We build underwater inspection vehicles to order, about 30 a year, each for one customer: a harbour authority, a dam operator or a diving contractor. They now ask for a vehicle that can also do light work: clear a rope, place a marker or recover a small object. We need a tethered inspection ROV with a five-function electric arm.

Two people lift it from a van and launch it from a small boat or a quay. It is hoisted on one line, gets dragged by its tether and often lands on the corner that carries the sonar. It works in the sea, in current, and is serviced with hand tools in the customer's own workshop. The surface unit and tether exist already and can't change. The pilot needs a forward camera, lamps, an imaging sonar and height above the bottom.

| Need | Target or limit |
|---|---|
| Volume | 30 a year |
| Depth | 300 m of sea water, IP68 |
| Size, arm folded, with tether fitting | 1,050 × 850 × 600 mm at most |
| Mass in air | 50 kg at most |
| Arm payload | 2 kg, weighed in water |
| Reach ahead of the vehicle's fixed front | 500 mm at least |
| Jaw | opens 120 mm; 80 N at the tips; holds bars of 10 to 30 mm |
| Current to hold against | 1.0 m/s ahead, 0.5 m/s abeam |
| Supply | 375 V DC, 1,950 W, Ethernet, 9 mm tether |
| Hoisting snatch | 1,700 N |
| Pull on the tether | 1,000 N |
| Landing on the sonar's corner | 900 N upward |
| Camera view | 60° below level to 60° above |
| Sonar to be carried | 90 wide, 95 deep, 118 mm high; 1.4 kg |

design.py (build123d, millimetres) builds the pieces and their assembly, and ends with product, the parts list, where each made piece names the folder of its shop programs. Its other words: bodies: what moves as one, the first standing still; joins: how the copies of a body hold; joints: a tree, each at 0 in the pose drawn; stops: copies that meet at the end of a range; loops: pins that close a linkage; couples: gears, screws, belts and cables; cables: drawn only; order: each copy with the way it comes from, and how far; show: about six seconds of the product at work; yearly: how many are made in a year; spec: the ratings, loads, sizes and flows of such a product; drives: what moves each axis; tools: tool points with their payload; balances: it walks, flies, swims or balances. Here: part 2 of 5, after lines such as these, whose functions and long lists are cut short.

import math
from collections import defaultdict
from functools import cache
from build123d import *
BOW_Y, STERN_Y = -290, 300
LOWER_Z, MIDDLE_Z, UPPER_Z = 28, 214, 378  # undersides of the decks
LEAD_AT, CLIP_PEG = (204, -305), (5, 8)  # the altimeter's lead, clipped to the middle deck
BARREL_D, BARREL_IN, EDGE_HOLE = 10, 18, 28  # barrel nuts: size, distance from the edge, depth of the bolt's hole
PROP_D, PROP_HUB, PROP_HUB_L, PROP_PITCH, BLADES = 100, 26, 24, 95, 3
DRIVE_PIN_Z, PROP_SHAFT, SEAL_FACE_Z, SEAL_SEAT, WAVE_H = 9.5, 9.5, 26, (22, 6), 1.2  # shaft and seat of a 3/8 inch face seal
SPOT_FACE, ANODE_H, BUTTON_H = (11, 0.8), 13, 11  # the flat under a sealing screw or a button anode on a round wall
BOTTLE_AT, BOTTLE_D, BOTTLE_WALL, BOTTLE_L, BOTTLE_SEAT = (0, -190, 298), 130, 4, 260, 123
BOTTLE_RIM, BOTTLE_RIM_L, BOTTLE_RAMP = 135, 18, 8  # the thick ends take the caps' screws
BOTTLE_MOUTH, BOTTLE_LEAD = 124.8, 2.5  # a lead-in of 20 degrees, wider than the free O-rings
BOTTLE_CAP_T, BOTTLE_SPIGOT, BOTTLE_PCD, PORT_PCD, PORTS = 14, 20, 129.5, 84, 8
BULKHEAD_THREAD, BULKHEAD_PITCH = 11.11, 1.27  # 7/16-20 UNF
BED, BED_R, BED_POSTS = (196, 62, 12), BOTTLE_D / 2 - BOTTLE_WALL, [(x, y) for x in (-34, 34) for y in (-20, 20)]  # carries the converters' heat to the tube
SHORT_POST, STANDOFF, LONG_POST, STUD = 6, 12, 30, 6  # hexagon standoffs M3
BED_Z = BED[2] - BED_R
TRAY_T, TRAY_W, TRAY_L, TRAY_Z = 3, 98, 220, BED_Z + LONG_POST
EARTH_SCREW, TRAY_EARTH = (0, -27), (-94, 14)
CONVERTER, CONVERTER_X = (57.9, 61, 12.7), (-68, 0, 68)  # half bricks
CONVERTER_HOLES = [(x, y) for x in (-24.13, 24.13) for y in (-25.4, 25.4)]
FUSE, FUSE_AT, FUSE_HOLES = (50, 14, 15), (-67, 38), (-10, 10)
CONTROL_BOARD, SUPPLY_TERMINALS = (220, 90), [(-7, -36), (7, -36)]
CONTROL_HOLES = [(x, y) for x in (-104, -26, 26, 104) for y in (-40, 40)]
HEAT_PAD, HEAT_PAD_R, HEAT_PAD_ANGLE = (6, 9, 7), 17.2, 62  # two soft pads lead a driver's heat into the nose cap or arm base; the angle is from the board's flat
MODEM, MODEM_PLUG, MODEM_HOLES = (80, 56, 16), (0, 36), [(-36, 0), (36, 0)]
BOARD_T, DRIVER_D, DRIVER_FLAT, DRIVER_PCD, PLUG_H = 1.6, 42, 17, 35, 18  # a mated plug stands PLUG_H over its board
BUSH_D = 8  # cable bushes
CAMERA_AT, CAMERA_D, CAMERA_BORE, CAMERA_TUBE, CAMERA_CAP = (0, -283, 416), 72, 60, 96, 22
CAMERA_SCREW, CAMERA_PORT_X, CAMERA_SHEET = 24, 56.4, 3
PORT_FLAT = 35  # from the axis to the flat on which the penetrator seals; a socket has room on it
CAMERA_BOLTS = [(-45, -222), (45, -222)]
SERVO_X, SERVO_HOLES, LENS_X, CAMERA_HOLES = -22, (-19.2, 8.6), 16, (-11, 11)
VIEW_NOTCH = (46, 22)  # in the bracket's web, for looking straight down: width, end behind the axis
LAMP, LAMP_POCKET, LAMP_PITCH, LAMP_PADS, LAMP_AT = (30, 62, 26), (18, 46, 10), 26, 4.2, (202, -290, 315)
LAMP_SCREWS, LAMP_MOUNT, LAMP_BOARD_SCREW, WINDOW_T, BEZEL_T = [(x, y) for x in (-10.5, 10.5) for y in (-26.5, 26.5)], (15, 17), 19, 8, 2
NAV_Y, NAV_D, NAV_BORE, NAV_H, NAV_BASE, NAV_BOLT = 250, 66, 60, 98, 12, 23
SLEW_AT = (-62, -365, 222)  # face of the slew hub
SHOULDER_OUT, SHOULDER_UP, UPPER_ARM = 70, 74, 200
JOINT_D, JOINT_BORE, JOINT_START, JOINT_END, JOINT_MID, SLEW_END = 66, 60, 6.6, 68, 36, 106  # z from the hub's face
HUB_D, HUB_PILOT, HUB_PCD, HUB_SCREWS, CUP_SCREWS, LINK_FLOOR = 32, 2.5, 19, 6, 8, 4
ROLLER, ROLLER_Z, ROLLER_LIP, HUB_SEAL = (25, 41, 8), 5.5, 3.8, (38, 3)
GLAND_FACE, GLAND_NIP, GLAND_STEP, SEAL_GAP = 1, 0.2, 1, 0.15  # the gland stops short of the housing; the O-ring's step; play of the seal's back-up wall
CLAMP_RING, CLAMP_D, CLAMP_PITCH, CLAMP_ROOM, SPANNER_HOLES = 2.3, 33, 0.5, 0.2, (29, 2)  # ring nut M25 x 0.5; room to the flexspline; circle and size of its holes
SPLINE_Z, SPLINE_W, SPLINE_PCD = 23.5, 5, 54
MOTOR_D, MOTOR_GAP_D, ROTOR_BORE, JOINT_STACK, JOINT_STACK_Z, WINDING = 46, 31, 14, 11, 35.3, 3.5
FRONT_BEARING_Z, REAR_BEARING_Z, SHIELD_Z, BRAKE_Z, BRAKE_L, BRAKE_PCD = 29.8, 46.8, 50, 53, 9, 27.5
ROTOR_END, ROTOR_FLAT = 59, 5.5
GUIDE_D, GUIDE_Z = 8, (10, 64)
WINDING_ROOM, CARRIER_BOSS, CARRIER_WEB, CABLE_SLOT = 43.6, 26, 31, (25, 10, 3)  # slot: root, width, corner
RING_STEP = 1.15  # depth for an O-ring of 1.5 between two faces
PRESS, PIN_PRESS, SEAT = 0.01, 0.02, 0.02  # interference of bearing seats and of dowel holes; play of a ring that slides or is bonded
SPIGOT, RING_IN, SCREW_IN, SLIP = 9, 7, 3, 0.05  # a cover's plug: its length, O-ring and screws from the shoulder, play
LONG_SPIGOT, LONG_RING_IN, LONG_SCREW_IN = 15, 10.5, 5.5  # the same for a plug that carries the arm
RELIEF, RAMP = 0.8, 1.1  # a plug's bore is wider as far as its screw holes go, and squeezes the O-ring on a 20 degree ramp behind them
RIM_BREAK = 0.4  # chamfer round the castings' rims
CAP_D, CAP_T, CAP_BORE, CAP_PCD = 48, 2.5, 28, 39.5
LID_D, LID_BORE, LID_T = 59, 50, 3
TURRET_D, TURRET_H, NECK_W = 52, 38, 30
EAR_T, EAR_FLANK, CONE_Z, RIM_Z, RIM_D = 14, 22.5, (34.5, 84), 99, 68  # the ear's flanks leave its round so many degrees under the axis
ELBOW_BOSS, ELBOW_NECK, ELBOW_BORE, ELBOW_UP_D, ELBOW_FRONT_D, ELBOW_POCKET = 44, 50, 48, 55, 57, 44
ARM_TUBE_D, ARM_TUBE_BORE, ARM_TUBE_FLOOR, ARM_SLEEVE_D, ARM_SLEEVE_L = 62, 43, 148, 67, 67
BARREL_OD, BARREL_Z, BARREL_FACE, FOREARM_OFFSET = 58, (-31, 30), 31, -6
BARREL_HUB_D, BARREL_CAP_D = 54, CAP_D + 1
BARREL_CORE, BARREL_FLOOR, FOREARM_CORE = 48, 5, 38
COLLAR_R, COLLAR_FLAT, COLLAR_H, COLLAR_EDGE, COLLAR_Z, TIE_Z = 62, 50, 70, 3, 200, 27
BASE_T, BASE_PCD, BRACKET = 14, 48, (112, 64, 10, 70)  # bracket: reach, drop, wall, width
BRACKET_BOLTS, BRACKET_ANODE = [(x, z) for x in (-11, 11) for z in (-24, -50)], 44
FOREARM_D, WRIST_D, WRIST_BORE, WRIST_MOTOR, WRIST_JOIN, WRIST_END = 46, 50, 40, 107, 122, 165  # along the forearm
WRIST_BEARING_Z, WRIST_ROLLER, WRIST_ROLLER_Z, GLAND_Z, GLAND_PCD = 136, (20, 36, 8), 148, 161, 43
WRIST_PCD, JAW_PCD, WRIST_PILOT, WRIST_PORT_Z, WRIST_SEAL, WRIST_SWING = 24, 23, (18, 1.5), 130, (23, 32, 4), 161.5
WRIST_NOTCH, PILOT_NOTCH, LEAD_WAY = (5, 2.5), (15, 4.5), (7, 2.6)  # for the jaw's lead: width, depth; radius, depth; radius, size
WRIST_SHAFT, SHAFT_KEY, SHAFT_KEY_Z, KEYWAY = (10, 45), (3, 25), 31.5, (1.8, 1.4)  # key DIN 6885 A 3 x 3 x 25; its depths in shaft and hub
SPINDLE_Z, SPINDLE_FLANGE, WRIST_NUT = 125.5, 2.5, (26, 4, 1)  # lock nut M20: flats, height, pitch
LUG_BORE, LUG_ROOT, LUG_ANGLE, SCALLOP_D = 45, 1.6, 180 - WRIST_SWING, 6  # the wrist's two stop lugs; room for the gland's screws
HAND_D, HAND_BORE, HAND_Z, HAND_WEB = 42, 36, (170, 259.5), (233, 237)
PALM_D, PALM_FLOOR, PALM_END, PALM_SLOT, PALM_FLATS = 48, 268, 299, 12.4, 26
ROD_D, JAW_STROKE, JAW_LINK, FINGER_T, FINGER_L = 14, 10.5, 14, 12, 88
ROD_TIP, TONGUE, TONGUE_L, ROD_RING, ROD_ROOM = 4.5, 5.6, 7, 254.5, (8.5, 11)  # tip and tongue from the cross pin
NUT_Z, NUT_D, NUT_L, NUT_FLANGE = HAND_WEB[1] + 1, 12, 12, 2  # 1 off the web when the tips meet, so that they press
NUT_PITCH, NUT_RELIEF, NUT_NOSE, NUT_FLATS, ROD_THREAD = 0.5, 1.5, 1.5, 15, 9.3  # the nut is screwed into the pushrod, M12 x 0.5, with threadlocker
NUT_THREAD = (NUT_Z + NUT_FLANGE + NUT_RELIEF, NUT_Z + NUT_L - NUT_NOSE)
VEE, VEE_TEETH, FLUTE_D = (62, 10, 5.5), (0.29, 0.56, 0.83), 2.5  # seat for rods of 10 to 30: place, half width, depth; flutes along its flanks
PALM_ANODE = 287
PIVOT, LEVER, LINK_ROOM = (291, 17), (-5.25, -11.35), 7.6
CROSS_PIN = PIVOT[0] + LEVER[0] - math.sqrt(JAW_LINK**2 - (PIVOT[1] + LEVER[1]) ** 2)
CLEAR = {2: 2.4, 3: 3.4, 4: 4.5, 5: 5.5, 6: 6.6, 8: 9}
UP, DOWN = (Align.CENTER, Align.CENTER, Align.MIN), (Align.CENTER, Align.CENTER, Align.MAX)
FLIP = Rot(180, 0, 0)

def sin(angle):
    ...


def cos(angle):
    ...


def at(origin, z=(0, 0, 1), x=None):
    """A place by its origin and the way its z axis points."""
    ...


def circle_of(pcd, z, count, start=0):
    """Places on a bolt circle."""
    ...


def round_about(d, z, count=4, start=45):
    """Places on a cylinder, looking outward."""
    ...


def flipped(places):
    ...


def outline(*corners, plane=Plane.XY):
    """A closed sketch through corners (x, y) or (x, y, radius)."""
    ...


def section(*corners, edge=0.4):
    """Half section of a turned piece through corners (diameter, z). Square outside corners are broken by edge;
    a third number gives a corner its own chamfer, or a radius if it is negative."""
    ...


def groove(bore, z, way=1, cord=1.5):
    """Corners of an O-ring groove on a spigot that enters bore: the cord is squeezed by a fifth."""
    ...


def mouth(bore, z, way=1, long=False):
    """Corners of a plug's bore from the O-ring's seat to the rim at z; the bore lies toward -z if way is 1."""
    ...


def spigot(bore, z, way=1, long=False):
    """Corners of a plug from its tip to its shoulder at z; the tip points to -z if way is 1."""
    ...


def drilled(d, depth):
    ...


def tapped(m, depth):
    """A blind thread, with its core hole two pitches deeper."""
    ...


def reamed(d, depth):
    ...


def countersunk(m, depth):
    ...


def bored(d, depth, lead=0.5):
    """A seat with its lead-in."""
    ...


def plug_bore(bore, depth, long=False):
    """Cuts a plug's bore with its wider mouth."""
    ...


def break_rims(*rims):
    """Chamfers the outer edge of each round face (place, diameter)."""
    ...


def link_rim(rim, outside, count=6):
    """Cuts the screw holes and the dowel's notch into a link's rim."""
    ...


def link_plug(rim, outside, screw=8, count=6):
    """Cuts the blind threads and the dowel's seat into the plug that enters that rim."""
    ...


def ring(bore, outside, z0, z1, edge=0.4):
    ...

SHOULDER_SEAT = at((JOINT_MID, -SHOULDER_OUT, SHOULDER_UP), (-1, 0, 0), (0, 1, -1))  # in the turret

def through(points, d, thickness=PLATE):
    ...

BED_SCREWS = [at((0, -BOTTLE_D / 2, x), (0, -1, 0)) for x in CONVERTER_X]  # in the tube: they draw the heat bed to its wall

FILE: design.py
def make_bottle_tube():
    z, rim, bore = BOTTLE_L / 2, BOTTLE_L / 2 - BOTTLE_RIM_L, BOTTLE_D - 2 * BOTTLE_WALL
    with BuildPart() as tube:
        revolve(section((BOTTLE_SEAT, BOTTLE_LEAD - z), (BOTTLE_MOUTH, -z), (BOTTLE_RIM, -z, 0), (BOTTLE_RIM, -rim), (BOTTLE_D, BOTTLE_RAMP - rim), (BOTTLE_D, rim - BOTTLE_RAMP), (BOTTLE_RIM, rim), (BOTTLE_RIM, z, 0),
                        (BOTTLE_MOUTH, z), (BOTTLE_SEAT, z - BOTTLE_LEAD), (BOTTLE_SEAT, z - BOTTLE_SPIGOT - 2), (bore, z - BOTTLE_SPIGOT - 3), (bore, BOTTLE_SPIGOT + 3 - z), (BOTTLE_SEAT, BOTTLE_SPIGOT + 2 - z)), Axis.Z)
        with Locations(*circle_of(BOTTLE_PCD, z, 4), *flipped(circle_of(BOTTLE_PCD, -z, 4))):
            tapped(3, 7)
        with Locations(*BED_SCREWS):
            drilled(*SPOT_FACE)
            drilled(5.2, BOTTLE_WALL + 1)
    return tube.part


def make_bottle_cap():
    """z = 0 lies on the tube's end."""
    with BuildPart() as cap:
        revolve(section((0, 0), (110, 0), (110, -BOTTLE_SPIGOT), (BOTTLE_SEAT - SLIP, -BOTTLE_SPIGOT, 1), *groove(BOTTLE_SEAT, -14.5, cord=3.5), *groove(BOTTLE_SEAT, -6.5, cord=3.5), (BOTTLE_SEAT - SLIP, 0),
                        (BOTTLE_RIM + 1, 0), (BOTTLE_RIM + 1, BOTTLE_CAP_T), (0, BOTTLE_CAP_T)), Axis.Z)
        with Locations(*circle_of(PORT_PCD, BOTTLE_CAP_T, PORTS, 22.5)):
            drilled(BULKHEAD_THREAD, BOTTLE_CAP_T)  # 7/16-20 UNF
        with Locations(*circle_of(BOTTLE_PCD, BOTTLE_CAP_T, 4)):
            drilled(CLEAR[3], BOTTLE_CAP_T)
        with Locations(*circle_of(BOTTLE_PCD, BOTTLE_CAP_T, 2, 45)):
            drilled(4, BOTTLE_CAP_T)  # M4: two screws jack the cap off against the tube's end
        with Locations((0, 0, BOTTLE_CAP_T)):
            tapped(5, 8.5)  # anode
        with Locations(Pos(*EARTH_SCREW) * FLIP):
            tapped(4, 8.2)
    return cap.part


def make_tray():
    """An earthed shelf between the converters and the control board; z = 0 is its underside."""
    with BuildPart() as tray:
        with BuildSketch():
            RectangleRounded(TRAY_L, TRAY_W, 4)
        extrude(amount=TRAY_T)
        through(BED_POSTS + [(FUSE_AT[0] + x, FUSE_AT[1]) for x in FUSE_HOLES], CLEAR[3], TRAY_T)
        through(CONTROL_HOLES + MODEM_HOLES, 3, TRAY_T)  # M3
        through([TRAY_EARTH], 4, TRAY_T)  # M4
    return tray.part


def make_heat_bed():
    """The converters lie on its flat; it is slid in clear of the wall, and three screws draw its greased back down on the tube's bore.
    Origin at the bottle's centre."""
    with BuildPart() as bed:
        with Locations((0, 0, BED_Z)):
            Box(*BED, align=DOWN)
        Cylinder(BED_R, BED[0], rotation=(0, 90, 0), mode=Mode.INTERSECT)
        with Locations(*[(x, y, BED_Z) for x, y in BED_POSTS + [(x0 + x, y) for x0 in CONVERTER_X for x, y in CONVERTER_HOLES]]):
            drilled(3, BED[2])  # M3
        with Locations(*[(x, 0, BED_Z) for x in CONVERTER_X]):
            drilled(5, BED[2])  # M5
    return bed.part


def make_control_board():
    with BuildPart() as board:
        Box(*CONTROL_BOARD, BOARD_T, align=UP)
        through(CONTROL_HOLES + MODEM_HOLES, 3.2, BOARD_T)
    return board.part


HEAT_PADS = [Rot(0, 0, s * HEAT_PAD_ANGLE - 90) * Pos(HEAT_PAD_R, 0, 0) for s in (-1, 1)]  # under the driver board


def make_driver_board():
    with BuildPart() as board:
        Cylinder(DRIVER_D / 2, BOARD_T, align=UP)
        split(bisect_by=Plane.XZ.offset(DRIVER_FLAT), keep=Keep.BOTTOM)  # the flat lets the wiring past
        through([(s * DRIVER_PCD / 2, 0) for s in (-1, 1)], 3.2, BOARD_T)
    return board.part


# ---- Camera, lamps, navigation pod
def make_camera_tube():
    z = CAMERA_TUBE / 2
    with BuildPart() as tube:
        revolve(section(*mouth(CAMERA_BORE, -z, -1), (CAMERA_D, -z), (CAMERA_D, z), *mouth(CAMERA_BORE, z)[::-1], edge=0.6), Axis.Z)
    return tube.part


def camera_cap(*inside):
    """z = 0 lies on the tube's end."""
    with BuildPart() as cap:
        revolve(section(*inside, *spigot(CAMERA_BORE, 0), (CAMERA_D + 2, 0, 1), (CAMERA_D + 2, CAMERA_CAP - 4, 1.5), (CAMERA_BORE, CAMERA_CAP - 4), (CAMERA_BORE, CAMERA_CAP), (0, CAMERA_CAP)), Axis.Z)
        with Locations(*circle_of(2 * CAMERA_SCREW, CAMERA_CAP, 2)):
            tapped(4, 8.2)
    return cap.part


def make_servo_cap():
    with BuildPart() as cap:
        add(camera_cap((0, -SPIGOT)))
        with Locations(*[Pos(x, 0, -SPIGOT) * FLIP for x in SERVO_HOLES]):
            tapped(2, 6.2)
    return cap.part


CAMERA_PORT = at((0, -PORT_FLAT, CAMERA_PORT_X - CAMERA_TUBE / 2), (0, -1, 0), (1, 0, 0))


def make_bearing_cap():
    with BuildPart() as cap:
        add(camera_cap((0, 19), (12, 19), (12, 18), (16 - PRESS, 18), (16 - PRESS, 13), (40, 13), (40, -SPIGOT)))
        split(bisect_by=Plane(CAMERA_PORT), keep=Keep.BOTTOM)
        with Locations(CAMERA_PORT):
            tapped(10, 10)  # M10 x 1
            drilled(9, 18)
    return cap.part


def make_camera_bracket():
    """Origin on the camera's axis; the web bolts under the upper deck."""
    t, x, z = CAMERA_SHEET, CAMERA_TUBE / 2 + CAMERA_CAP, UPPER_Z - CAMERA_AT[2]
    tail = CAMERA_BOLTS[0][1] - CAMERA_AT[1]
    with BuildPart() as bracket:
        extrude(outline((-x - t, 30), (-x - t, z - t, 2 * t), (x + t, z - t, 2 * t), (x + t, 30), (x, 30), (x, z, t), (-x, z, t), (-x, 30), plane=Plane.XZ), 31, both=True)
        extrude(outline((-31, z - t), (31, z - t), (31, 30, 29), (-31, 30, 29), plane=Plane.YZ), x + t, both=True, mode=Mode.INTERSECT)
        extrude(outline((-60, 31), (60, 31), (60, tail + 12, 8), (-60, tail + 12, 8), plane=Plane.XY.offset(z - t)), t)
        with Locations(*[at((s * (x + t), y, 0), (s, 0, 0)) for s in (-1, 1) for y in (-CAMERA_SCREW, CAMERA_SCREW)]):
            drilled(CLEAR[4], t)
        with Locations(*[(bx, tail, z) for bx, _ in CAMERA_BOLTS]):
            drilled(CLEAR[6], t)
        with Locations((CAMERA_PORT_X - 2, 0, z)):
            drilled(21, t)
        left, right, end = LENS_X - VIEW_NOTCH[0] / 2, LENS_X + VIEW_NOTCH[0] / 2, VIEW_NOTCH[1]
        extrude(outline((left, -32), (right, -32), (right, end, 6), (left, end, 6), plane=Plane.XY.offset(z - t)), t, mode=Mode.SUBTRACT)
    return bracket.part


def make_camera_cradle():
    """x is the tilt axis, the camera looks to -y. A slotted shield hides the servo."""
    hub, end = SERVO_X + 11, CAMERA_TUBE / 2 + 12
    with BuildPart() as cradle:
        extrude(outline((hub, -26), (hub + 6, -26), (hub + 6, 12), (LENS_X + 19, 12), (LENS_X + 19, -6), (LENS_X + 23, -6), (LENS_X + 23, 15, 2), (hub, 15, 2)), 8, both=True)
        with BuildSketch(Plane.YZ.offset(SERVO_X - 15)):
            Circle(28)
            Circle(25.5, mode=Mode.SUBTRACT)
            split(bisect_by=Plane.YZ.offset(-13), keep=Keep.BOTTOM)
        extrude(amount=32)
        with Locations(*[(SERVO_X - 3, -25, z) for z in (-15, -5, 5, 15)]):
            Box(19, 20, 5, mode=Mode.SUBTRACT)
        with Locations(at((LENS_X + 23, 0, 0), (1, 0, 0))):
            Cylinder(5, end - LENS_X - 23, align=UP)
        with Locations(at((end, 0, 0), (1, 0, 0))):
            drilled(5.05, end - LENS_X - 19)  # for the journal; a key reaches the horn screw through it
        with Locations(at((hub, 0, 0), (-1, 0, 0))):
            drilled(4.75, 2.8)  # the servo's spline bites into it
            drilled(CLEAR[2], 6)
        with Locations(*[at((LENS_X + x, 15, 0), (0, 1, 0)) for x in CAMERA_HOLES]):
            drilled(CLEAR[2], 3)
    return cradle.part


def lamp_plate(thickness, z=0):
    with BuildPart() as plate:
        with BuildSketch(Plane.XY.offset(z)):
            RectangleRounded(LAMP[0], LAMP[1], 4)
        extrude(amount=thickness)
    return plate.part


def make_lamp_body():
    """The light leaves along +z."""
    w, h, depth = LAMP_POCKET
    with BuildPart() as body:
        add(lamp_plate(LAMP[2], -LAMP[2]))
        with BuildSketch():
            SlotOverall(h, w, rotation=90)
        extrude(amount=-depth, mode=Mode.SUBTRACT)
        with BuildSketch():  # O-ring groove
            SlotOverall(h + 6.4, w + 6.4, rotation=90)
            SlotOverall(h + 2, w + 2, rotation=90, mode=Mode.SUBTRACT)
        extrude(amount=-RING_STEP, mode=Mode.SUBTRACT)
        with Locations(*LAMP_SCREWS):
            tapped(3, 7)
        with Locations((0, -LAMP_BOARD_SCREW, -depth), (0, LAMP_BOARD_SCREW, -depth)):
            tapped(2, 5.2)
        with Locations(Pos(0, 0, -LAMP[2]) * FLIP):
            tapped(10, 10)  # M10 x 1
            drilled(9, LAMP[2] - depth)
        with Locations(*[at((LAMP[0] / 2, s * LAMP_MOUNT[0], -LAMP_MOUNT[1]), (1, 0, 0)) for s in (-1, 1)]):
            tapped(4, 9.2)
    return body.part


def make_lamp_window():
    with BuildPart() as window:
        add(lamp_plate(WINDOW_T))
        through(LAMP_SCREWS, CLEAR[3], WINDOW_T)
    return window.part


def make_lamp_bezel():
    with BuildPart() as bezel:
        add(lamp_plate(BEZEL_T))
        through(LAMP_SCREWS, CLEAR[3], BEZEL_T)
        through([(0, s * LAMP_PITCH / 2) for s in (-1, 1)], 20, BEZEL_T)
    return bezel.part


def make_lamp_board():
    with BuildPart() as board:
        with BuildSketch():
            SlotOverall(LAMP_POCKET[1] - 1, LAMP_POCKET[0] - 1, rotation=90)
        extrude(amount=BOARD_T)
        through([(0, s * LAMP_BOARD_SCREW) for s in (-1, 1)], 2.2, BOARD_T)
    return board.part


def make_navigation_pod():
    with BuildPart() as pod:
        revolve(section(*mouth(NAV_BORE, 0, -1), (NAV_D, 0), (NAV_D, NAV_H, -10), (0, NAV_H), (0, NAV_H - 7), (NAV_BORE - 4, NAV_H - 7), (NAV_BORE - 4, 14), (NAV_BORE, 12)), Axis.Z)
        with Locations(*round_about(NAV_D, SCREW_IN, 3, 90)):
            drilled(CLEAR[3], 4)
    return pod.part


def base_plug(thickness, port, long=False):
    """A solid plug that stands a housing on a plate: z = 0 is the shoulder, the port lies on the axis."""
    skirt = [(50, LONG_SPIGOT), (50, SPIGOT)] * long
    with BuildPart() as base:
        revolve(section((port, -thickness, 0), (JOINT_D, -thickness), (JOINT_D, 0), *spigot(JOINT_BORE, 0, -1, long)[::-1], *skirt, (24, SPIGOT), (24, 0), (port, 0, 0)), Axis.Z)
        with Locations(*circle_of(DRIVER_PCD, SPIGOT, 2)):
            tapped(3, STUD + 1)
    return base.part


def make_navigation_base():
    with BuildPart() as base:
        add(base_plug(NAV_BASE, 10))  # M10 x 1
        with Locations(*round_about(NAV_BORE + RELIEF, SCREW_IN, 3, 90)):
            tapped(3, 6.2)
        with Locations(*flipped(circle_of(2 * NAV_BOLT, -NAV_BASE, 2))):
            tapped(5, 9.5)
    return base.part


# ---- Arm joint, the same for slew, shoulder and elbow: z = 0 is the link's face, +z leads into the housing
ROLLER_END, SPLINE_END = ROLLER_Z + ROLLER[2], SPLINE_Z + SPLINE_W
CUP_Z = ROLLER_END + CLAMP_RING + CLAMP_ROOM
SHIELD_BUSH = Pos(-22, 0, BRAKE_Z)


def joint_seats(end=JOINT_END, long=False):
    """Cuts the stepped bore and the screw holes of a joint into the housing that is being built."""
    with Locations(Pos(0, 0, JOINT_START) * FLIP):
        drilled(45, GLAND_STEP)  # O-ring step round the bearing
        drilled(ROLLER[1], ROLLER_END - JOINT_START)
        drilled(37, SPLINE_Z - JOINT_START)
    with Locations((0, 0, end)):
        plug_bore(JOINT_BORE, end - SPLINE_Z, long)
        drilled(45, end - ROLLER_END - ROLLER_LIP)
    with Locations(*flipped(circle_of(SPLINE_PCD, JOINT_START, 6))):
        tapped(3, 5.3)
    with Locations(*circle_of(SPLINE_PCD, SPLINE_Z, 6, 30)):
        tapped(3, 6.4)
    if long:
        link_rim(Pos(0, 0, end), JOINT_D)
    else:
        with Locations(*round_about(JOINT_D, end - SCREW_IN)):
            drilled(CLEAR[3], 4)


def hub_seat(bore):
    """Cuts a link's seat on a joint's hub; z points toward the joint."""
    deep = HUB_PILOT + LINK_FLOOR + 0.5
    bored(HUB_D, HUB_PILOT)
    drilled(bore, deep)
    with Locations(*circle_of(HUB_PCD, 0, HUB_SCREWS)):
        drilled(4.3, deep)
    with Locations(*circle_of(HUB_PCD, 0, 2, 30)):
        drilled(3 + SEAT, deep)


def cap_seat(depth):
    """Cuts the pocket over a hub's screws, with the O-ring step and the threads of its cap."""
    drilled(CAP_BORE, depth)
    drilled(CAP_BORE + 4, RING_STEP)
    with Locations(*circle_of(CAP_PCD, 0, 4, 45)):
        tapped(3, 4.3)


def make_output_hub():
    seat, root, relief = ROLLER[0] - 0.01, ROLLER[0] - 1.6 * CLAMP_PITCH, ROLLER_END - 2 * CLAMP_PITCH  # the seat ends in the clamp ring's thread
    with BuildPart() as hub:
        revolve(section((6, -HUB_PILOT), (26, -HUB_PILOT, 0.3), (26, RING_STEP - HUB_PILOT), (HUB_D - SLIP, RING_STEP - HUB_PILOT), (HUB_D - SLIP, ROLLER_Z), (seat, ROLLER_Z),
                        (seat, relief, 0), (root, relief), (root, ROLLER_END), (seat, ROLLER_END, 0), (seat, CUP_Z),
                        (10.98, CUP_Z), (10.98, CUP_Z + 3, 0.3), (GUIDE_D + SLIP, CUP_Z + 3, 0.3), (GUIDE_D + SLIP, GUIDE_Z[0]), (6, GUIDE_Z[0], 0)), Axis.Z)
        with Locations(*flipped(circle_of(HUB_PCD, -HUB_PILOT, HUB_SCREWS))):
            tapped(4, 7.1)
        with Locations(*flipped(circle_of(HUB_PCD, -HUB_PILOT, 2, 30))):
            reamed(3 - PIN_PRESS, 6.1)
        with Locations(*circle_of(HUB_PCD, CUP_Z, CUP_SCREWS, 22.5)):
            tapped(3, 6.8)
    return hub.part


def make_clamp_ring():
    """A ring nut for a pin spanner. It draws the output bearing's inner ring against the hub's shoulder, and stays clear of the flexspline."""
    with BuildPart() as nut:
        revolve(section((ROLLER[0], 0), (CLAMP_D, 0, 0.4), (CLAMP_D, CLAMP_RING), (ROLLER[0], CLAMP_RING), edge=0), Axis.Z)  # bore M25 x 0.5
        with Locations(*circle_of(SPANNER_HOLES[0], CLAMP_RING, 4, 45)):
            drilled(SPANNER_HOLES[1], CLAMP_RING)
    return nut.part


def make_seal_gland():
    """Its screws clamp the roller bearing's split outer ring. The water presses the lip seal against a wall that runs close to the hub."""
    (seal_d, width), bore, flange, relief = HUB_SEAL, HUB_D + 2 * SEAL_GAP, JOINT_START - GLAND_NIP, ROLLER_Z - 0.3  # the relief clears the inner ring
    with BuildPart() as gland:
        revolve(section((seal_d, GLAND_FACE, 0.3), (JOINT_D, GLAND_FACE, 0.6), (JOINT_D, flange), (ROLLER[1] + SLIP, flange, 0), (ROLLER[1] + SLIP, ROLLER_Z), (34, ROLLER_Z), (34, relief),
                        (bore, relief, 0), (bore, GLAND_FACE + width, 0), (seal_d, GLAND_FACE + width)), Axis.Z)
        with Locations(*flipped(circle_of(SPLINE_PCD, GLAND_FACE, 6))):
            countersunk(3, flange - GLAND_FACE)
    return gland.part


def make_rotor_shaft():
    z0, z1 = FRONT_BEARING_Z + 5, REAR_BEARING_Z
    with BuildPart() as shaft:
        revolve(section((9, SPLINE_Z, 0.3), (12 + PRESS, SPLINE_Z), (12 + PRESS, z0), (ROTOR_BORE - SLIP, z0, 0.2), (ROTOR_BORE - SLIP, z1, 0.2), (12 + PRESS, z1), (12 + PRESS, ROTOR_END), (9, ROTOR_END, 0.3)), Axis.Z)
        for low, high in ((SPLINE_Z, SPLINE_END), (BRAKE_Z, ROTOR_END)):  # flats drive the wave generator and the brake
            with Locations((ROTOR_FLAT + 1, 0, low)):
                Box(2, 12, high - low, align=UP, mode=Mode.SUBTRACT)
    return shaft.part


def cable_slot(z0, z1):
    root, width, corner = CABLE_SLOT
    extrude(outline((root, -width / 2, corner), (JOINT_D, -width / 2), (JOINT_D, width / 2), (root, width / 2, corner), plane=Plane.XY.offset(z0)), z1 - z0, dir=(0, 0, 1), mode=Mode.SUBTRACT)


def make_motor_carrier():
    with BuildPart() as carrier:
        revolve(section((17.5, SPLINE_END + 0.5, 0), (45, SPLINE_END + 0.5), (45, SPLINE_END), (JOINT_BORE - SLIP, SPLINE_END), (JOINT_BORE - SLIP, SHIELD_Z), (MOTOR_D + SLIP, SHIELD_Z), (MOTOR_D + SLIP, JOINT_STACK_Z), (WINDING_ROOM, JOINT_STACK_Z, 0),
                        (WINDING_ROOM, CARRIER_WEB), (CARRIER_BOSS, CARRIER_WEB), (CARRIER_BOSS, FRONT_BEARING_Z + 4.5, 0), (21 + SEAT, FRONT_BEARING_Z + 4.5), (21 + SEAT, FRONT_BEARING_Z), (17.5, FRONT_BEARING_Z, 0)), Axis.Z)
        with Locations(*circle_of(SPLINE_PCD, SHIELD_Z, 6, 30)):
            drilled(CLEAR[3], SHIELD_Z - SPLINE_END)
        cable_slot(JOINT_MID - 4, SHIELD_Z)
    return carrier.part


def make_end_shield():
    with BuildPart() as shield:
        revolve(section((21 + SEAT, REAR_BEARING_Z + 0.5), (24, REAR_BEARING_Z + 0.5), (24, SHIELD_Z), (JOINT_BORE - SLIP, SHIELD_Z), (JOINT_BORE - SLIP, BRAKE_Z), (17.5, BRAKE_Z, 0), (17.5, REAR_BEARING_Z + 5.15, 0), (21 + SEAT, REAR_BEARING_Z + 5.15)), Axis.Z)
        with Locations(*circle_of(SPLINE_PCD, BRAKE_Z, 6, 30)):
            drilled(CLEAR[3], BRAKE_Z - SHIELD_Z)
        with Locations(*circle_of(BRAKE_PCD, BRAKE_Z, 3, 60)):
            drilled(2, BRAKE_Z - SHIELD_Z)  # M2
        with Locations(SHIELD_BUSH):
            drilled(BUSH_D, BRAKE_Z - SHIELD_Z)  # motor leads
        cable_slot(SHIELD_Z, BRAKE_Z)
    return shield.part


def make_guide_tube():
    return ring(GUIDE_D - 2, GUIDE_D, *GUIDE_Z, edge=0)


def make_joint_cover():
    with BuildPart() as cover:
        revolve(section((0, 0), (47, 0), (47, -SPIGOT), *spigot(JOINT_BORE, 0), (JOINT_D, 0), (JOINT_D, 4, 1.2), (0, 4)), Axis.Z)
        with Locations(*round_about(JOINT_BORE + RELIEF, -SCREW_IN)):
            tapped(3, 4.2)
    return cover.part


def make_hub_cap():
    with BuildPart() as cap:
        revolve(section((0, 0), (CAP_BORE - 3, 0), (CAP_BORE - 3, -1.8), (CAP_BORE - SLIP, -1.8), (CAP_BORE - SLIP, 0), (CAP_D, 0), (CAP_D, CAP_T), (0, CAP_T)), Axis.Z)
        with Locations(*circle_of(CAP_PCD, CAP_T, 4, 45)):
            countersunk(3, CAP_T)
    return cap.part


def make_round_lid():
    """Closes the elbow's front boss and the forearm's barrel; the second carries the wrist's board."""
    with BuildPart() as lid:
        revolve(section((0, -1), (28, -1), (28, -SPIGOT), *spigot(LID_BORE, 0), (LID_D, 0), (LID_D, LID_T, -2), (43, LID_T), (41, LID_T - 1), (0, LID_T - 1)), Axis.Z)
        with Locations(*round_about(LID_BORE + RELIEF, -SCREW_IN)):
            tapped(3, 5.8)
        with Locations(*flipped(circle_of(DRIVER_PCD, -SPIGOT, 2, 90))):
            tapped(3, STUD + 1)
    return lid.part


# ---- Arm links
def make_arm_bracket():
    """Origin on the slew axis, on the top face."""
    reach, drop, wall, width = BRACKET
    y = BOW_Y - SLEW_AT[1]
    with BuildPart() as bracket:
        extrude(outline((y - reach, 0), (y - reach, -wall), (y - wall, -wall), (y - wall, -drop), (y, -drop), (y, 0), plane=Plane.YZ), width / 2, both=True)
        drilled(24, wall)
        with Locations(*circle_of(BASE_PCD, 0, 4, 45)):
            drilled(CLEAR[6], wall)
        with Locations(*[at((x, y, z), (0, 1, 0)) for x, z in BRACKET_BOLTS]):
            drilled(8, wall)  # M8
        with Locations((0, BRACKET_ANODE)):
            drilled(5, wall)  # M5
    return bracket.part


def make_arm_base():
    with BuildPart() as base:
        add(base_plug(BASE_T, BULKHEAD_THREAD, long=True))  # 7/16-20 UNF
        link_plug(FLIP, JOINT_D)
        with Locations(*flipped(circle_of(BASE_PCD, -BASE_T, 4, 45))):
            tapped(6, 9.6)
    return base.part


def make_slew_housing():
    with BuildPart() as housing:
        with Locations((0, 0, JOINT_START)):
            Cylinder(JOINT_D / 2, SLEW_END - JOINT_START, align=UP)
        joint_seats(SLEW_END, long=True)
    return housing.part


def collar_outline(grow=0):
    with BuildSketch() as shape:
        Circle(COLLAR_R + grow)
        split(bisect_by=Plane.XZ.offset(COLLAR_FLAT + grow), keep=Keep.BOTTOM)
        fillet(shape.vertices().group_by(Axis.Y)[0], 12 + grow)
    return shape.sketch


def make_collar_half():
    """Buoyancy foam round the slew joint; the flat leaves room for the hanging arm."""
    with BuildPart() as half:
        extrude(collar_outline(), COLLAR_H / 2, both=True)
        chamfer(half.edges().group_by(Axis.Z)[0] + half.edges().group_by(Axis.Z)[-1], COLLAR_EDGE)
        Cylinder(JOINT_D / 2 + SLIP, COLLAR_H, mode=Mode.SUBTRACT)
        split(bisect_by=Plane.YZ.offset(0.4), keep=Keep.TOP)
    return half.part


def joint_barrel():
    with Locations((0, 0, JOINT_START)):
        Cylinder(JOINT_D / 2, JOINT_END - JOINT_START, align=UP)


def barrel_rims(place=Location()):
    return [(place * Pos(0, 0, z), JOINT_D) for z in (JOINT_START, JOINT_END)]


@cache
def turret_body():
    """Origin on the slew hub's face."""
    with BuildPart() as body:
        extrude(outline((-18, 12), (-22, 12), (-62, 46), (-42, 80), (-24.6, 42, 6), (-24.6, TURRET_H - 2), (-18, TURRET_H - 2), plane=Plane.YZ), NECK_W / 2, both=True)
        fillet([e for side in (0, -1) for e in body.faces().sort_by(Axis.X)[side].edges() if e.center().Y < -30], 5)
        revolve(section((0, 0), (TURRET_D, 0), (TURRET_D, TURRET_H), (0, TURRET_H), edge=RIM_BREAK), Axis.Z)
        with Locations(SHOULDER_SEAT):
            joint_barrel()
    return body.part


TURRET_WAY = at((0, 0, HUB_PILOT + LINK_FLOOR / 2), (0, 1, -1))  # the wiring's way up the neck


def make_turret():
    with BuildPart() as turret:
        add(turret_body())
        break_rims(*barrel_rims(SHOULDER_SEAT))
        with Locations(SHOULDER_SEAT):
            joint_seats()
        with Locations(FLIP):
            hub_seat(12.6)
        with Locations((0, 0, TURRET_H)):
            cap_seat(TURRET_H - HUB_PILOT - LINK_FLOOR)
        with Locations(TURRET_WAY * Pos(0, 0, -10)):
            drilled(6, 62)
    return turret.part


CONE_LEAN = 0.4

@cache
def cone_body():
    """Origin on the shoulder's axis, over the upper arm, which hangs along -z."""
    with BuildPart() as body:
        with BuildSketch(Plane.YZ.offset(JOINT_MID)):
            with BuildLine():
                crown = CenterArc((0, 0), JOINT_D / 2, -EAR_FLANK, 180 + 2 * EAR_FLANK)
                Polyline(crown @ 1, (-15, -43), (15, -43), crown @ 0)
            make_face()
            fillet(vertices().group_by(Axis.Y)[0], 10)
        extrude(amount=EAR_T)
        chamfer([e for side in (0, -1) for e in body.faces().sort_by(Axis.X)[side].edges()], RIM_BREAK)
        with BuildSketch(Plane.XY.offset(-CONE_Z[0])):
            with Locations((JOINT_MID + EAR_T / 2, 0)):
                Ellipse(EAR_T / 2 - 0.3, 18)
        with BuildSketch(Plane.XY.offset(-CONE_Z[1])):
            Circle(RIM_D / 2)
        loft(ruled=True)
        with Locations((0, 0, -CONE_Z[1])):
            Cylinder(RIM_D / 2, RIM_Z - CONE_Z[1], align=DOWN)
    return body.part


@cache
def cone_hollow():
    with BuildPart() as hollow:
        with BuildSketch(Plane.XY.offset(-43)):
            with Locations((36, 0)):
                Ellipse(4.2, 13)
        with BuildSketch(Plane.XY.offset(LONG_SPIGOT - RIM_Z)):
            with Locations((3, 0)):
                Circle(26)
        loft(ruled=True)
    return hollow.part


CONE_WAY = at((JOINT_MID + 9.3, 0, -CAP_BORE / 2), (0.26, 0, 1))  # the wiring's way from the ear into the cone
CONE_RIM = Pos(0, 0, -RIM_Z) * FLIP


def make_cone_link():
    with BuildPart() as link:
        add(cone_body())
        break_rims((CONE_RIM, RIM_D))
        add(cone_hollow(), mode=Mode.SUBTRACT)
        with Locations(CONE_RIM):
            plug_bore(JOINT_BORE, LONG_SPIGOT, long=True)
        link_rim(CONE_RIM, RIM_D)
        with Locations(at((JOINT_MID, 0, 0), (-1, 0, 0), (0, 1, 0))):
            hub_seat(BUSH_D)
        with Locations(at((JOINT_MID + EAR_T, 0, 0), (1, 0, 0), (0, 1, 0))):
            cap_seat(EAR_T - HUB_PILOT - LINK_FLOOR)
        with Locations(CONE_WAY * Pos(0, 0, 1)):
            drilled(5, 34)
    return link.part


TUBE_END = ELBOW_NECK - UPPER_ARM
ELBOW_UP, ELBOW_FRONT = at((ELBOW_NECK, 0, JOINT_MID), (1, 0, 0), (0, 0, 1)), at((0, ELBOW_BOSS, JOINT_MID), (0, 1, 0), (0, 0, 1))
ELBOW_RIM = Pos(0, 0, TUBE_END)  # the elbow's upper boss, seen from the upper arm


def make_arm_tube():
    with BuildPart() as tube:
        revolve(section((25, TUBE_END - LONG_SPIGOT), *spigot(ELBOW_BORE, TUBE_END, long=True), (ARM_TUBE_D, TUBE_END), (ARM_TUBE_D, -RIM_Z, 0.2), *spigot(JOINT_BORE, -RIM_Z, -1, long=True)[::-1],
                        (ARM_TUBE_BORE, LONG_SPIGOT - RIM_Z), (ARM_TUBE_BORE, -ARM_TUBE_FLOOR), (25, -ARM_TUBE_FLOOR)), Axis.Z)
        link_plug(CONE_RIM, RIM_D)
        link_plug(ELBOW_RIM, ELBOW_UP_D, 10)
        with Locations(*circle_of(DRIVER_PCD, -ARM_TUBE_FLOOR, 2)):
            tapped(3, STUD + 1)
    return tube.part


def make_arm_sleeve():
    """A light push fit on the tube; it covers the elbow's screws."""
    return ring(ARM_TUBE_D - SLIP, ARM_SLEEVE_D, -RIM_Z - ARM_SLEEVE_L, -RIM_Z)


@cache
def elbow_body():
    """In the joint's own coordinates: one boss takes the upper arm, the other looks forward."""
    with BuildPart() as body:
        joint_barrel()
        for place, d, length in ((ELBOW_UP, ELBOW_UP_D, ELBOW_NECK), (ELBOW_FRONT, ELBOW_FRONT_D, ELBOW_BOSS)):
            with Locations(place):
                Cylinder(d / 2, length - 4, align=DOWN)
    return body.part


def elbow_pocket(boss):
    with BuildPart(mode=Mode.PRIVATE) as pocket:
        with Locations(boss):
            Cylinder(ELBOW_POCKET / 2, 30, align=DOWN)
        Cylinder(JOINT_D / 2 + 0.5, JOINT_END, align=UP, mode=Mode.SUBTRACT)
    return pocket.part


def make_elbow_housing():
    with BuildPart() as housing:
        add(elbow_body())
        break_rims(*barrel_rims(), (ELBOW_UP, ELBOW_UP_D), (ELBOW_FRONT, ELBOW_FRONT_D))
        add([elbow_pocket(ELBOW_UP), elbow_pocket(ELBOW_FRONT)], mode=Mode.SUBTRACT)
        joint_seats()
        with Locations(ELBOW_UP):
            plug_bore(ELBOW_BORE, LONG_SPIGOT + 0.5, long=True)
        with Locations(ELBOW_FRONT):
            plug_bore(LID_BORE, SPIGOT + 0.5)
        with Locations(ELBOW_UP, ELBOW_FRONT):
            drilled(BUSH_D, 23)
        link_rim(ELBOW_UP, ELBOW_UP_D)
        with Locations(*[ELBOW_FRONT * p for p in round_about(ELBOW_FRONT_D, -SCREW_IN)]):
            drilled(CLEAR[3], 4.5)
    return housing.part


FOREARM_AXIS = at((FOREARM_OFFSET, 0, 0), (0, 1, 0), (1, 0, 0))
WRIST_RIM = Pos(0, 0, WRIST_JOIN)
BARREL_HUB, BARREL_CAP = at((BARREL_FACE, 0, 0), (1, 0, 0), (0, 1, 0)), at((1 - BARREL_FACE, 0, 0), (-1, 0, 0), (0, 1, 0))


@cache
def forearm_body():
    """Origin on the elbow's axis, in the middle of the upright barrel; the forearm runs along +y."""
    with BuildPart() as body:
        with Locations((0, 0, BARREL_Z[0])):
            Cylinder(BARREL_OD / 2, BARREL_Z[1] - BARREL_Z[0], align=UP)
        fillet(body.edges().sort_by(Axis.Z)[0], 3)
        with Locations(BARREL_HUB):
            Cylinder(BARREL_HUB_D / 2, BARREL_FACE - 4, align=DOWN)
        with Locations(BARREL_CAP):
            Cylinder(BARREL_CAP_D / 2, BARREL_FACE - 8, align=DOWN)
        for x, y, d in ((-2, 6, 51), (FOREARM_OFFSET, 85, FOREARM_D)):
            with BuildSketch(Plane.XZ.offset(-y)):
                with Locations((x, 0)):
                    Circle(d / 2)
        loft(ruled=True)
        with Locations(FOREARM_AXIS * Pos(0, 0, 85)):
            Cylinder(FOREARM_D / 2, WRIST_JOIN - 85, align=UP)
    return body.part


@cache
def forearm_hollows():
    with BuildPart() as hollows:
        with Locations((0, 0, BARREL_Z[0] + BARREL_FLOOR)):
            Cylinder(BARREL_CORE / 2, BARREL_Z[1] - BARREL_Z[0], align=UP)
        with Locations(FOREARM_AXIS * Pos(0, 0, 12)):
            Cylinder(FOREARM_CORE / 2, WRIST_JOIN, align=UP)
    return hollows.part


def make_forearm():
    with BuildPart() as forearm:
        add(forearm_body())
        break_rims((Pos(0, 0, BARREL_Z[1]), BARREL_OD), (FOREARM_AXIS * WRIST_RIM, FOREARM_D), (BARREL_HUB, BARREL_HUB_D), (BARREL_CAP, BARREL_CAP_D))
        add(forearm_hollows(), mode=Mode.SUBTRACT)
        with Locations((0, 0, BARREL_Z[1])):
            plug_bore(LID_BORE, SPIGOT + 0.5)
        with Locations(*round_about(BARREL_OD, BARREL_Z[1] - SCREW_IN)):
            drilled(CLEAR[3], 4.5)
        with Locations(FOREARM_AXIS * WRIST_RIM):
            plug_bore(WRIST_BORE, LONG_SPIGOT + 0.5, long=True)
        link_rim(FOREARM_AXIS * WRIST_RIM, FOREARM_D, 4)
        with Locations(BARREL_HUB):
            hub_seat(BUSH_D)
        with Locations(BARREL_CAP):
            cap_seat(12)
            drilled(27, 2 * BARREL_FACE - 1 - HUB_PILOT - LINK_FLOOR)  # seat of the hub's screws
    return forearm.part


# ---- Wrist and jaw: z runs along the forearm from the elbow's axis
WRIST_ROLLER_END = WRIST_ROLLER_Z + WRIST_ROLLER[2]
WRIST_SPACER = WRIST_ROLLER_Z - WRIST_BEARING_Z - 7
WRIST_PORT, = round_about(WRIST_D, WRIST_PORT_Z, 1, 90)
SPINDLE_FLOOR = WRIST_MOTOR + WRIST_SHAFT[1] - 1


def make_wrist_housing():
    end, seat, pilot = GLAND_Z - GLAND_NIP, 32 + SEAT, WRIST_PILOT[0] + SEAT  # the gland bears on the roller bearing, not on this end; the ball bearing slides
    with BuildPart() as housing:
        revolve(section((pilot, WRIST_MOTOR), *spigot(WRIST_BORE, WRIST_JOIN, long=True), (WRIST_D, WRIST_JOIN, 1.5), (WRIST_D, end), (WRIST_ROLLER[1] + RELIEF, end), (WRIST_ROLLER[1], end - RAMP), (WRIST_ROLLER[1], WRIST_ROLLER_Z),
                        (seat, WRIST_ROLLER_Z), (seat, WRIST_BEARING_Z - 0.3), (31, WRIST_BEARING_Z - 0.3), (31, WRIST_JOIN), (pilot, WRIST_JOIN)), Axis.Z)
        with Locations(*circle_of(WRIST_PCD, WRIST_JOIN, 4, 45)):
            drilled(CLEAR[3], WRIST_JOIN - WRIST_MOTOR)
        link_plug(WRIST_RIM, FOREARM_D, count=4)
        with Locations(*circle_of(GLAND_PCD, end, 6)):
            tapped(3, 6.8)
        with Locations(WRIST_PORT):
            drilled(*SPOT_FACE)
            drilled(5, 12)  # M5: the arm is tested for leaks through it
        with Locations((WRIST_BORE / 4 + 2, 0, WRIST_MOTOR)):
            Box(WRIST_BORE / 2, *WRIST_NOTCH, align=UP, mode=Mode.SUBTRACT)  # lets the jaw's lead past the motor
        with BuildSketch(Plane.XY.offset(WRIST_MOTOR)):  # and over its pilot
            SlotOverall(PILOT_NOTCH[0], WRIST_NOTCH[0], align=(Align.MIN, Align.CENTER))
        extrude(amount=PILOT_NOTCH[1], mode=Mode.SUBTRACT)
    return housing.part


def lug_sector(side):
    """The plan of a stop lug, from the axis out toward +y or -y."""
    x, y = WRIST_D * sin(LUG_ANGLE / 2), side * WRIST_D * cos(LUG_ANGLE / 2)
    with BuildSketch() as sector:
        Circle(WRIST_D / 2)
        Polygon((0, 0), (side * x, y), (-side * x, y), align=None, mode=Mode.INTERSECT)
    return sector.sketch


def make_wrist_gland():
    """Clamps the roller bearing's outer ring, backs the lip seal against the water's pressure, and carries the fixed stop lug."""
    z, bore, (shaft, seal_d, _) = WRIST_ROLLER_END, WRIST_ROLLER[1], WRIST_SEAL
    with BuildPart() as gland:
        revolve(section((shaft + 0.4, z + 0.5, 0), (29, z + 0.5), (29, z), (bore - SLIP, z, 0.3), *groove(bore, z + 2.2), (bore - SLIP, GLAND_Z), (WRIST_D, GLAND_Z), (WRIST_D, WRIST_END, 0), (seal_d, WRIST_END),
                        (seal_d, GLAND_Z), (shaft + 0.4, GLAND_Z, 0.2)), Axis.Z)
        with BuildSketch(Plane.XY.offset(WRIST_END)):
            add(lug_sector(1))
            Circle(LUG_BORE / 2, mode=Mode.SUBTRACT)
        extrude(amount=HAND_Z[0] - WRIST_END)
        with Locations(*circle_of(GLAND_PCD, WRIST_END, 6)):
            drilled(CLEAR[3], WRIST_END - GLAND_Z)
    return gland.part


def make_wrist_spacer():
    """One lies on each side of the ball bearing: the spindle's nut clamps both inner rings through them."""
    return ring(WRIST_ROLLER[0] + 0.1, 23.5, 0, WRIST_SPACER, 0.2)


def make_wrist_spindle():
    """The motor's shaft drives it through a key. Its flange carries the moving stop lug, and is scalloped to let the gland's screws by."""
    flange, seat, bore, hollow = HAND_Z[0], WRIST_ROLLER[0] - 0.01, WRIST_SHAFT[0] + SLIP, 2 * LEAD_WAY[0] + LEAD_WAY[1] + 0.2
    shoulder, *plug = spigot(HAND_BORE, flange, -1)[::-1]
    with BuildPart() as spindle:
        with BuildSketch(Plane.XY.offset(flange)) as plan:
            Circle(HAND_D / 2)
            add(lug_sector(-1))
            fillet(plan.vertices().group_by(Axis.Y)[1], LUG_ROOT)
            with PolarLocations(GLAND_PCD / 2, 6):
                Circle(SCALLOP_D / 2, mode=Mode.SUBTRACT)
            Circle(WRIST_SEAL[0] / 2, mode=Mode.SUBTRACT)
        extrude(amount=-SPINDLE_FLANGE)
        revolve(section((bore, SPINDLE_Z), (seat, SPINDLE_Z, 0.7), (seat, WRIST_ROLLER_END), (WRIST_SEAL[0], WRIST_ROLLER_END), (WRIST_SEAL[0], flange), (*shoulder, 0), *plug, (22, flange + SPIGOT), (22, flange + 1),
                        (hollow, flange - 2), (hollow, SPINDLE_FLOOR), (bore, SPINDLE_FLOOR, 0)), Axis.Z)  # M20 x 1 at the motor's end
        with Locations((0, 0, SPINDLE_Z)):
            Box(WRIST_SHAFT[0] / 2 + KEYWAY[1], SHAFT_KEY[0], SPINDLE_FLOOR - SPINDLE_Z, align=(Align.MIN, Align.CENTER, Align.MIN), mode=Mode.SUBTRACT)
        with Locations(*round_about(HAND_BORE + RELIEF, flange + SCREW_IN)):
            tapped(3, 4.2)
        with Locations((-LEAD_WAY[0], 0, SPINDLE_FLOOR)):
            drilled(LEAD_WAY[1], SPINDLE_FLOOR - SPINDLE_Z)
    return spindle.part


def make_hand_body():
    (z0, z1), (w0, w1) = HAND_Z, HAND_WEB
    with BuildPart() as hand:
        revolve(section(*mouth(HAND_BORE, z0, -1), (HAND_D, z0), (HAND_D, z1), *mouth(HAND_BORE, z1)[::-1], (HAND_BORE, w1), (12, w1, 0), (12, w0, 0), (33, w0), (33, z0 + 12), (HAND_BORE, z0 + 10)), Axis.Z)
        with Locations(*circle_of(JAW_PCD, w1, 4, 45)):
            drilled(CLEAR[3], w1 - w0)
        with Locations(*round_about(HAND_D, z0 + SCREW_IN), *round_about(HAND_D, z1 - SCREW_IN)):
            drilled(CLEAR[3], 4)
    return hand.part


def make_palm():
    z = HAND_Z[1]
    with BuildPart() as palm:
        revolve(section((ROD_D, z - SPIGOT, 0.6), *spigot(HAND_BORE, z), (PALM_D, z, 1), (PALM_D, PALM_END, 2), (ROD_D, PALM_END, 0)), Axis.Z)
        with Locations((0, 0, PALM_FLOOR)):
            Box(2 * PALM_D, PALM_SLOT, PALM_D, align=UP, mode=Mode.SUBTRACT)
        with Locations(*[(0, s * (PALM_FLATS + PALM_D) / 2, PALM_FLOOR + 2) for s in (-1, 1)]):
            Box(2 * PALM_D, PALM_D, PALM_D, align=UP, mode=Mode.SUBTRACT)
        with Locations(*[at((s * PIVOT[1], PALM_FLATS / 2, PIVOT[0]), (0, 1, 0)) for s in (-1, 1)]):
            drilled(5 - PIN_PRESS, PALM_FLATS)
        with Locations(at((0, PALM_D / 2, CROSS_PIN), (0, 1, 0))):
            drilled(4.5, PALM_D)  # the cross pin goes in at one side and is driven out at the other
        with Locations(at((0, PALM_FLATS / 2, PALM_ANODE), (0, 1, 0))):
            drilled(4, PALM_FLATS / 2)  # M4
        with Locations(*round_about(HAND_BORE + RELIEF, z - SCREW_IN)):
            tapped(3, 6.2)
    return palm.part


def make_pushrod():
    z, core, tongue = NUT_Z + NUT_FLANGE, NUT_D - NUT_PITCH, CROSS_PIN - TONGUE_L
    floor = z + ROD_THREAD + 2 * NUT_PITCH
    with BuildPart() as rod:
        revolve(section((0, floor), (core, floor), (core, z + ROD_THREAD), (NUT_D, z + ROD_THREAD), (NUT_D, z, 0), (ROD_D - SLIP, z, 0.2),
                        *groove(ROD_D, ROD_RING), (ROD_D - SLIP, CROSS_PIN + ROD_TIP, 1), (0, CROSS_PIN + ROD_TIP)), Axis.Z)  # bore M12 x 0.5
        with Locations(Pos(0, 0, floor) * FLIP):
            drilled(*ROD_ROOM)  # room for the lead screw
        with Locations(*[(0, s * (TONGUE + ROD_D) / 2, tongue) for s in (-1, 1)]):
            Box(2 * ROD_D, ROD_D, 2 * ROD_D, align=UP, mode=Mode.SUBTRACT)
        with Locations(at((0, TONGUE / 2, CROSS_PIN), (0, 1, 0))):
            drilled(4 - PIN_PRESS, TONGUE)
    return rod.part


def make_jaw_nut():
    """Its outer thread draws the pushrod in to grip, and gripping tightens it. The bronze stays on the dry side of the pushrod's O-ring."""
    z0, z1, z2 = NUT_Z, NUT_Z + NUT_FLANGE, NUT_Z + NUT_L
    root, (start, end) = NUT_D - 1.6 * NUT_PITCH, NUT_THREAD
    with BuildPart() as nut:
        revolve(section((8, z0, 0), (16.5, z0), (16.5, z1), (root, z1), (root, start), (NUT_D, start), (NUT_D, end - (NUT_D - root) / 2), (root, end), (root, z2), (8, z2, 0), edge=0.3), Axis.Z)  # bore M8
        with Locations(*[(0, s * (NUT_FLATS + NUT_D) / 2, z0) for s in (-1, 1)]):
            Box(NUT_D, NUT_D, NUT_FLANGE, align=UP, mode=Mode.SUBTRACT)
    return nut.part


FLUTES = [(VEE[0] + s * share * VEE[1], (1 - share) * VEE[2] - PIVOT[1]) for s in (-1, 1) for share in VEE_TEETH]


def finger_outline():
    """Origin on the pivot, x toward the tip, y outward: a flat pad at the tip, a V-seat, and a throat behind it."""
    grip, (vee, half, deep) = -PIVOT[1], VEE
    return outline((-9.3, 6, 7), (45, 12, 40), (72, 1, 30), (FINGER_L, grip + 4, 2), (FINGER_L, grip), (vee + half, grip), (vee, grip + deep, 3.2), (vee - half, grip), (vee - half - 2, grip + 0.5),
                   (38, 0, 12), (5, -5.5, 8), (-3.3, -16.8, 3.9), (-10.6, -13.4, 3.9))


def make_finger():
    lx, ly = LEVER
    with BuildPart() as finger:
        extrude(finger_outline(), FINGER_T / 2, both=True)
        with Locations(*FLUTES):
            Cylinder(FLUTE_D / 2, FINGER_T, mode=Mode.SUBTRACT)
        with Locations(Rot(0, 0, math.degrees(math.atan2(ly, lx))) * Pos(LINK_ROOM + 10, 0, TONGUE / 2)):
            Box(20, 30, FINGER_T, align=UP, mode=Mode.SUBTRACT)  # room for the link
        with Locations((0, 0, FINGER_T / 2)):
            drilled(5.05, FINGER_T)
        with Locations((lx, ly, FINGER_T / 2)):
            drilled(4 - PIN_PRESS, FINGER_T)
    return finger.part


def make_jaw_link():
    with BuildPart() as link:
        with BuildSketch():
            with Locations((JAW_LINK / 2, 0)):
                SlotCenterToCenter(JAW_LINK, 8)
        extrude(amount=3)
        through([(0, 0), (JAW_LINK, 0)], 4.05, 3)
    return link.part


# ---- Bought parts
CAP_HEAD = {2: (3.8, 2, 1.5), 3: (5.5, 3, 2.5), 4: (7, 4, 3), 5: (8.5, 5, 4), 6: (10, 6, 5), 8: (13, 8, 6)}  # across, high, key
LOW_HEAD = {4: (7, 2.8, 2.5)}
BUTTON_HEAD = {3: (5.7, 1.65, 2), 4: (7.6, 2.2, 2.5), 5: (9.5, 2.75, 3), 6: (10.5, 3.3, 4)}
LOCK_NUT = {6: (10, 5.2, 7), 8: (13, 6.8, 9.5)}  # flats, thread, height


def hexagon(flats, z0, z1, mode=Mode.ADD):
    with BuildSketch(Plane.XY.offset(z0)) as shape:
        RegularPolygon(flats / 2, 6, major_radius=False, rotation=90)
    extrude(shape.sketch, z1 - z0, mode=mode)


def make_screw(standard, m, length):
    shank = [(0, -length), (m, -length, 0.12 * m)]
    if standard in ("ISO4762", "DIN7984"):
        d, h, key = (CAP_HEAD if standard == "ISO4762" else LOW_HEAD)[m]
        head = [(m, 0), (d, 0), (d, h, 0.1 * m), (0, h)]
    elif standard.startswith("ISO7380"):
        d, h, key = BUTTON_HEAD[m]
        rim = [(1.3 * d, 0), (1.3 * d, 0.36 * h), (d, 0.36 * h)] if standard == "ISO7380-2" else [(d, 0), (d, 0.2 * h)]
        head = [(m, 0), *rim, (0.78 * d, 0.72 * h), (0.45 * d, h), (0, h)]
    else:
        h, key = 0, BUTTON_HEAD[m][2]
        head = [(m, -0.62 * m), (2.24 * m, 0), (0, 0)]
    with BuildPart() as screw:
        revolve(section(*shank, *head, edge=0), Axis.Z)
        hexagon(key, h - 0.4 * m, h, Mode.SUBTRACT)
    return screw.part


def make_tapping_screw(d, length):
    head, h = 1.9 * d, 0.83 * d
    with BuildPart() as screw:
        revolve(section((0, -length), (0.2 * d, -length), (d, 0.8 * d - length), (d, 0), (head, 0), (head, 0.58 * h), (0.67 * head, h), (0, h), edge=0), Axis.Z)
        hexagon(0.7 * d, h / 2, h, Mode.SUBTRACT)
    return screw.part


def make_lock_nut(m):
    flats, thread, height = LOCK_NUT[m]
    with BuildPart() as nut:
        hexagon(flats, 0, thread)
        Cylinder(flats / 2 - 0.3, height, align=UP)
        Cylinder(m / 2, height, align=UP, mode=Mode.SUBTRACT)
    return nut.part


def make_dowel(d, length):
    with BuildPart() as pin:
        revolve(section((0, 0), (d, 0), (d, length), (0, length), edge=0.3), Axis.Z)
    return pin.part


def make_o_ring(bore, cord):
    with BuildPart() as seal:
        Torus((bore + cord) / 2, cord / 2)
    return seal.part


def make_lamp_o_ring():
    with BuildPart() as seal:
        with BuildSketch():
            SlotOverall(LAMP_POCKET[1] + 5.2, LAMP_POCKET[0] + 5.2, rotation=90)
            SlotOverall(LAMP_POCKET[1] + 2.2, LAMP_POCKET[0] + 2.2, rotation=90, mode=Mode.SUBTRACT)
        extrude(amount=0.75, both=True)
        fillet(seal.edges().group_by(Axis.Z)[0] + seal.edges().group_by(Axis.Z)[-1], 0.7)
    return seal.part


def make_inner_ring(bore, outside, width, ball=0):
    race = bore + 0.32 * (outside - bore)
    with BuildPart() as inner:
        revolve(section((bore, 0), (race, 0), (race, width), (bore, width), edge=0.3), Axis.Z)
        if ball:
            with Locations((0, 0, width / 2)):
                Torus((bore + outside) / 4, (ball + SEAT) / 2, mode=Mode.SUBTRACT)  # raceway
    return inner.part


def make_outer_ring(bore, outside, width, ball=0):
    """ball: the row of balls is drawn, as one bead, where it alone holds this ring."""
    race = bore + 0.32 * (outside - bore)
    with BuildPart() as outer:
        revolve(section((race + 0.5, 0), (outside, 0), (outside, width), (race + 0.5, width), edge=0.3), Axis.Z)
        if ball:
            with Locations((0, 0, width / 2)):
                Torus((bore + outside) / 4, ball / 2)
    return outer.part


def make_lip_seal(bore, outside, width):
    """The lip and its spring face the water, at z = 0."""
    lip = (outside - bore) / 3
    with BuildPart() as seal:
        revolve(section((bore - 0.6, 0), (bore + lip / 1.5, 0), (bore + lip, width * 0.6), (outside - lip, width * 0.6), (outside - lip / 1.5, 0), (outside + 0.2, 0), (outside + 0.2, width), (bore + 0.4, width), edge=0.3), Axis.Z)
    return seal.part


def make_seal_seat():
    """A silicon carbide ring in a rubber cup."""
    return ring(11, SEAL_SEAT[0] + 0.06, 0, SEAL_SEAT[1])


def make_seal_head():
    """Carbon face, spring and bellows; the propeller's hub backs it."""
    z = PROP_HUB_L / 2 - SEAL_FACE_Z
    with BuildPart() as head:
        revolve(section((PROP_SHAFT - 0.04, z), (19, z), (19, -3), (14, -3), (14, 0), (10.5, 0), (10.5, z + 5), (PROP_SHAFT - 0.04, z + 5), edge=0.2), Axis.Z)
    return head.part


def make_wave_washer():
    t, turns = 0.3, range(0, 360, 10)
    rims = [Edge.make_spline([(d / 2 * cos(a), d / 2 * sin(a), (WAVE_H - t) / 2 * (1 + cos(3 * a))) for a in turns], periodic=True) for d in (17.8, 21.6)]
    with BuildPart() as washer:
        extrude(Face.make_surface_from_curves(*rims), amount=t, dir=(0, 0, 1))
    return washer.part


def make_barrel_nut(length):
    with BuildPart() as nut:
        Cylinder(BARREL_D / 2, length, align=DOWN)
        Box(BARREL_D, 1.5, 1.5, align=DOWN, mode=Mode.SUBTRACT)
        with Locations(at((0, 0, -length / 2), (1, 0, 0))):
            Cylinder(3, BARREL_D, mode=Mode.SUBTRACT)
    return nut.part


STANDOFF_THREAD = {SHORT_POST: 4.5, STANDOFF: 6, LONG_POST: 6}


def make_standoff(length):
    with BuildPart() as standoff:
        hexagon(5.5, 0, length)
        Cylinder(1.5, STUD, align=DOWN)
        with Locations((0, 0, length)):
            drilled(3, STANDOFF_THREAD[length])
    return standoff.part


def make_thermal_pad():
    """At its free height: the board squeezes it by a seventh."""
    with BuildPart() as pad:
        Box(*HEAT_PAD, align=UP)
    return pad.part


def make_cable_bush(length):
    with BuildPart() as bush:
        revolve(section((6.2, -length), (BUSH_D - SLIP, -length, 0), (BUSH_D - SLIP, 0), (10, 0, 0), (10, 0.8, 0), (6.2, 0.8, -0.5), edge=0.2), Axis.Z)
    return bush.part


def make_tube_liner():
    """Lines hub and guide tube; its flared end guards the wiring where it turns out."""
    bore, z = GUIDE_D - 2 - SLIP, GUIDE_Z[1]
    with BuildPart() as liner:
        revolve(section((bore - 0.8, -HUB_PILOT), (bore, -HUB_PILOT), (bore, z), (GUIDE_D, z), (GUIDE_D, z + 0.4), (bore - 0.8, z + 0.4, -0.5), edge=0), Axis.Z)
    return liner.part


def make_lead_clip():
    """Its peg lies along -z; the lead hangs along y."""
    (d, length), reach = CLIP_PEG, BOW_Y - LEAD_AT[1]
    with BuildPart() as clip:
        Cylinder(d / 2 + 0.1, length, align=DOWN)  # over its barbs
        extrude(outline((4, 0), (4, 2), (-13, 2), (-13, reach), (-19, reach), (-19, 0), plane=Plane.YZ), 3.5, both=True)
        with Locations(at((0, -16, reach), (0, 1, 0))):
            Cylinder(5, 6)
            Cylinder(3.6, 6, mode=Mode.SUBTRACT)
    return clip.part


def make_ring_terminal():
    with BuildPart() as terminal:
        with BuildSketch():
            Circle(4)
            Rectangle(7, 2.8, align=(Align.MIN, Align.CENTER))
            Circle(2.15, mode=Mode.SUBTRACT)
        extrude(amount=0.75)
        with Locations(at((6.2, 0, 1.65), (1, 0, 0))):
            Cylinder(1.65, 4.8, align=UP)
    return terminal.part
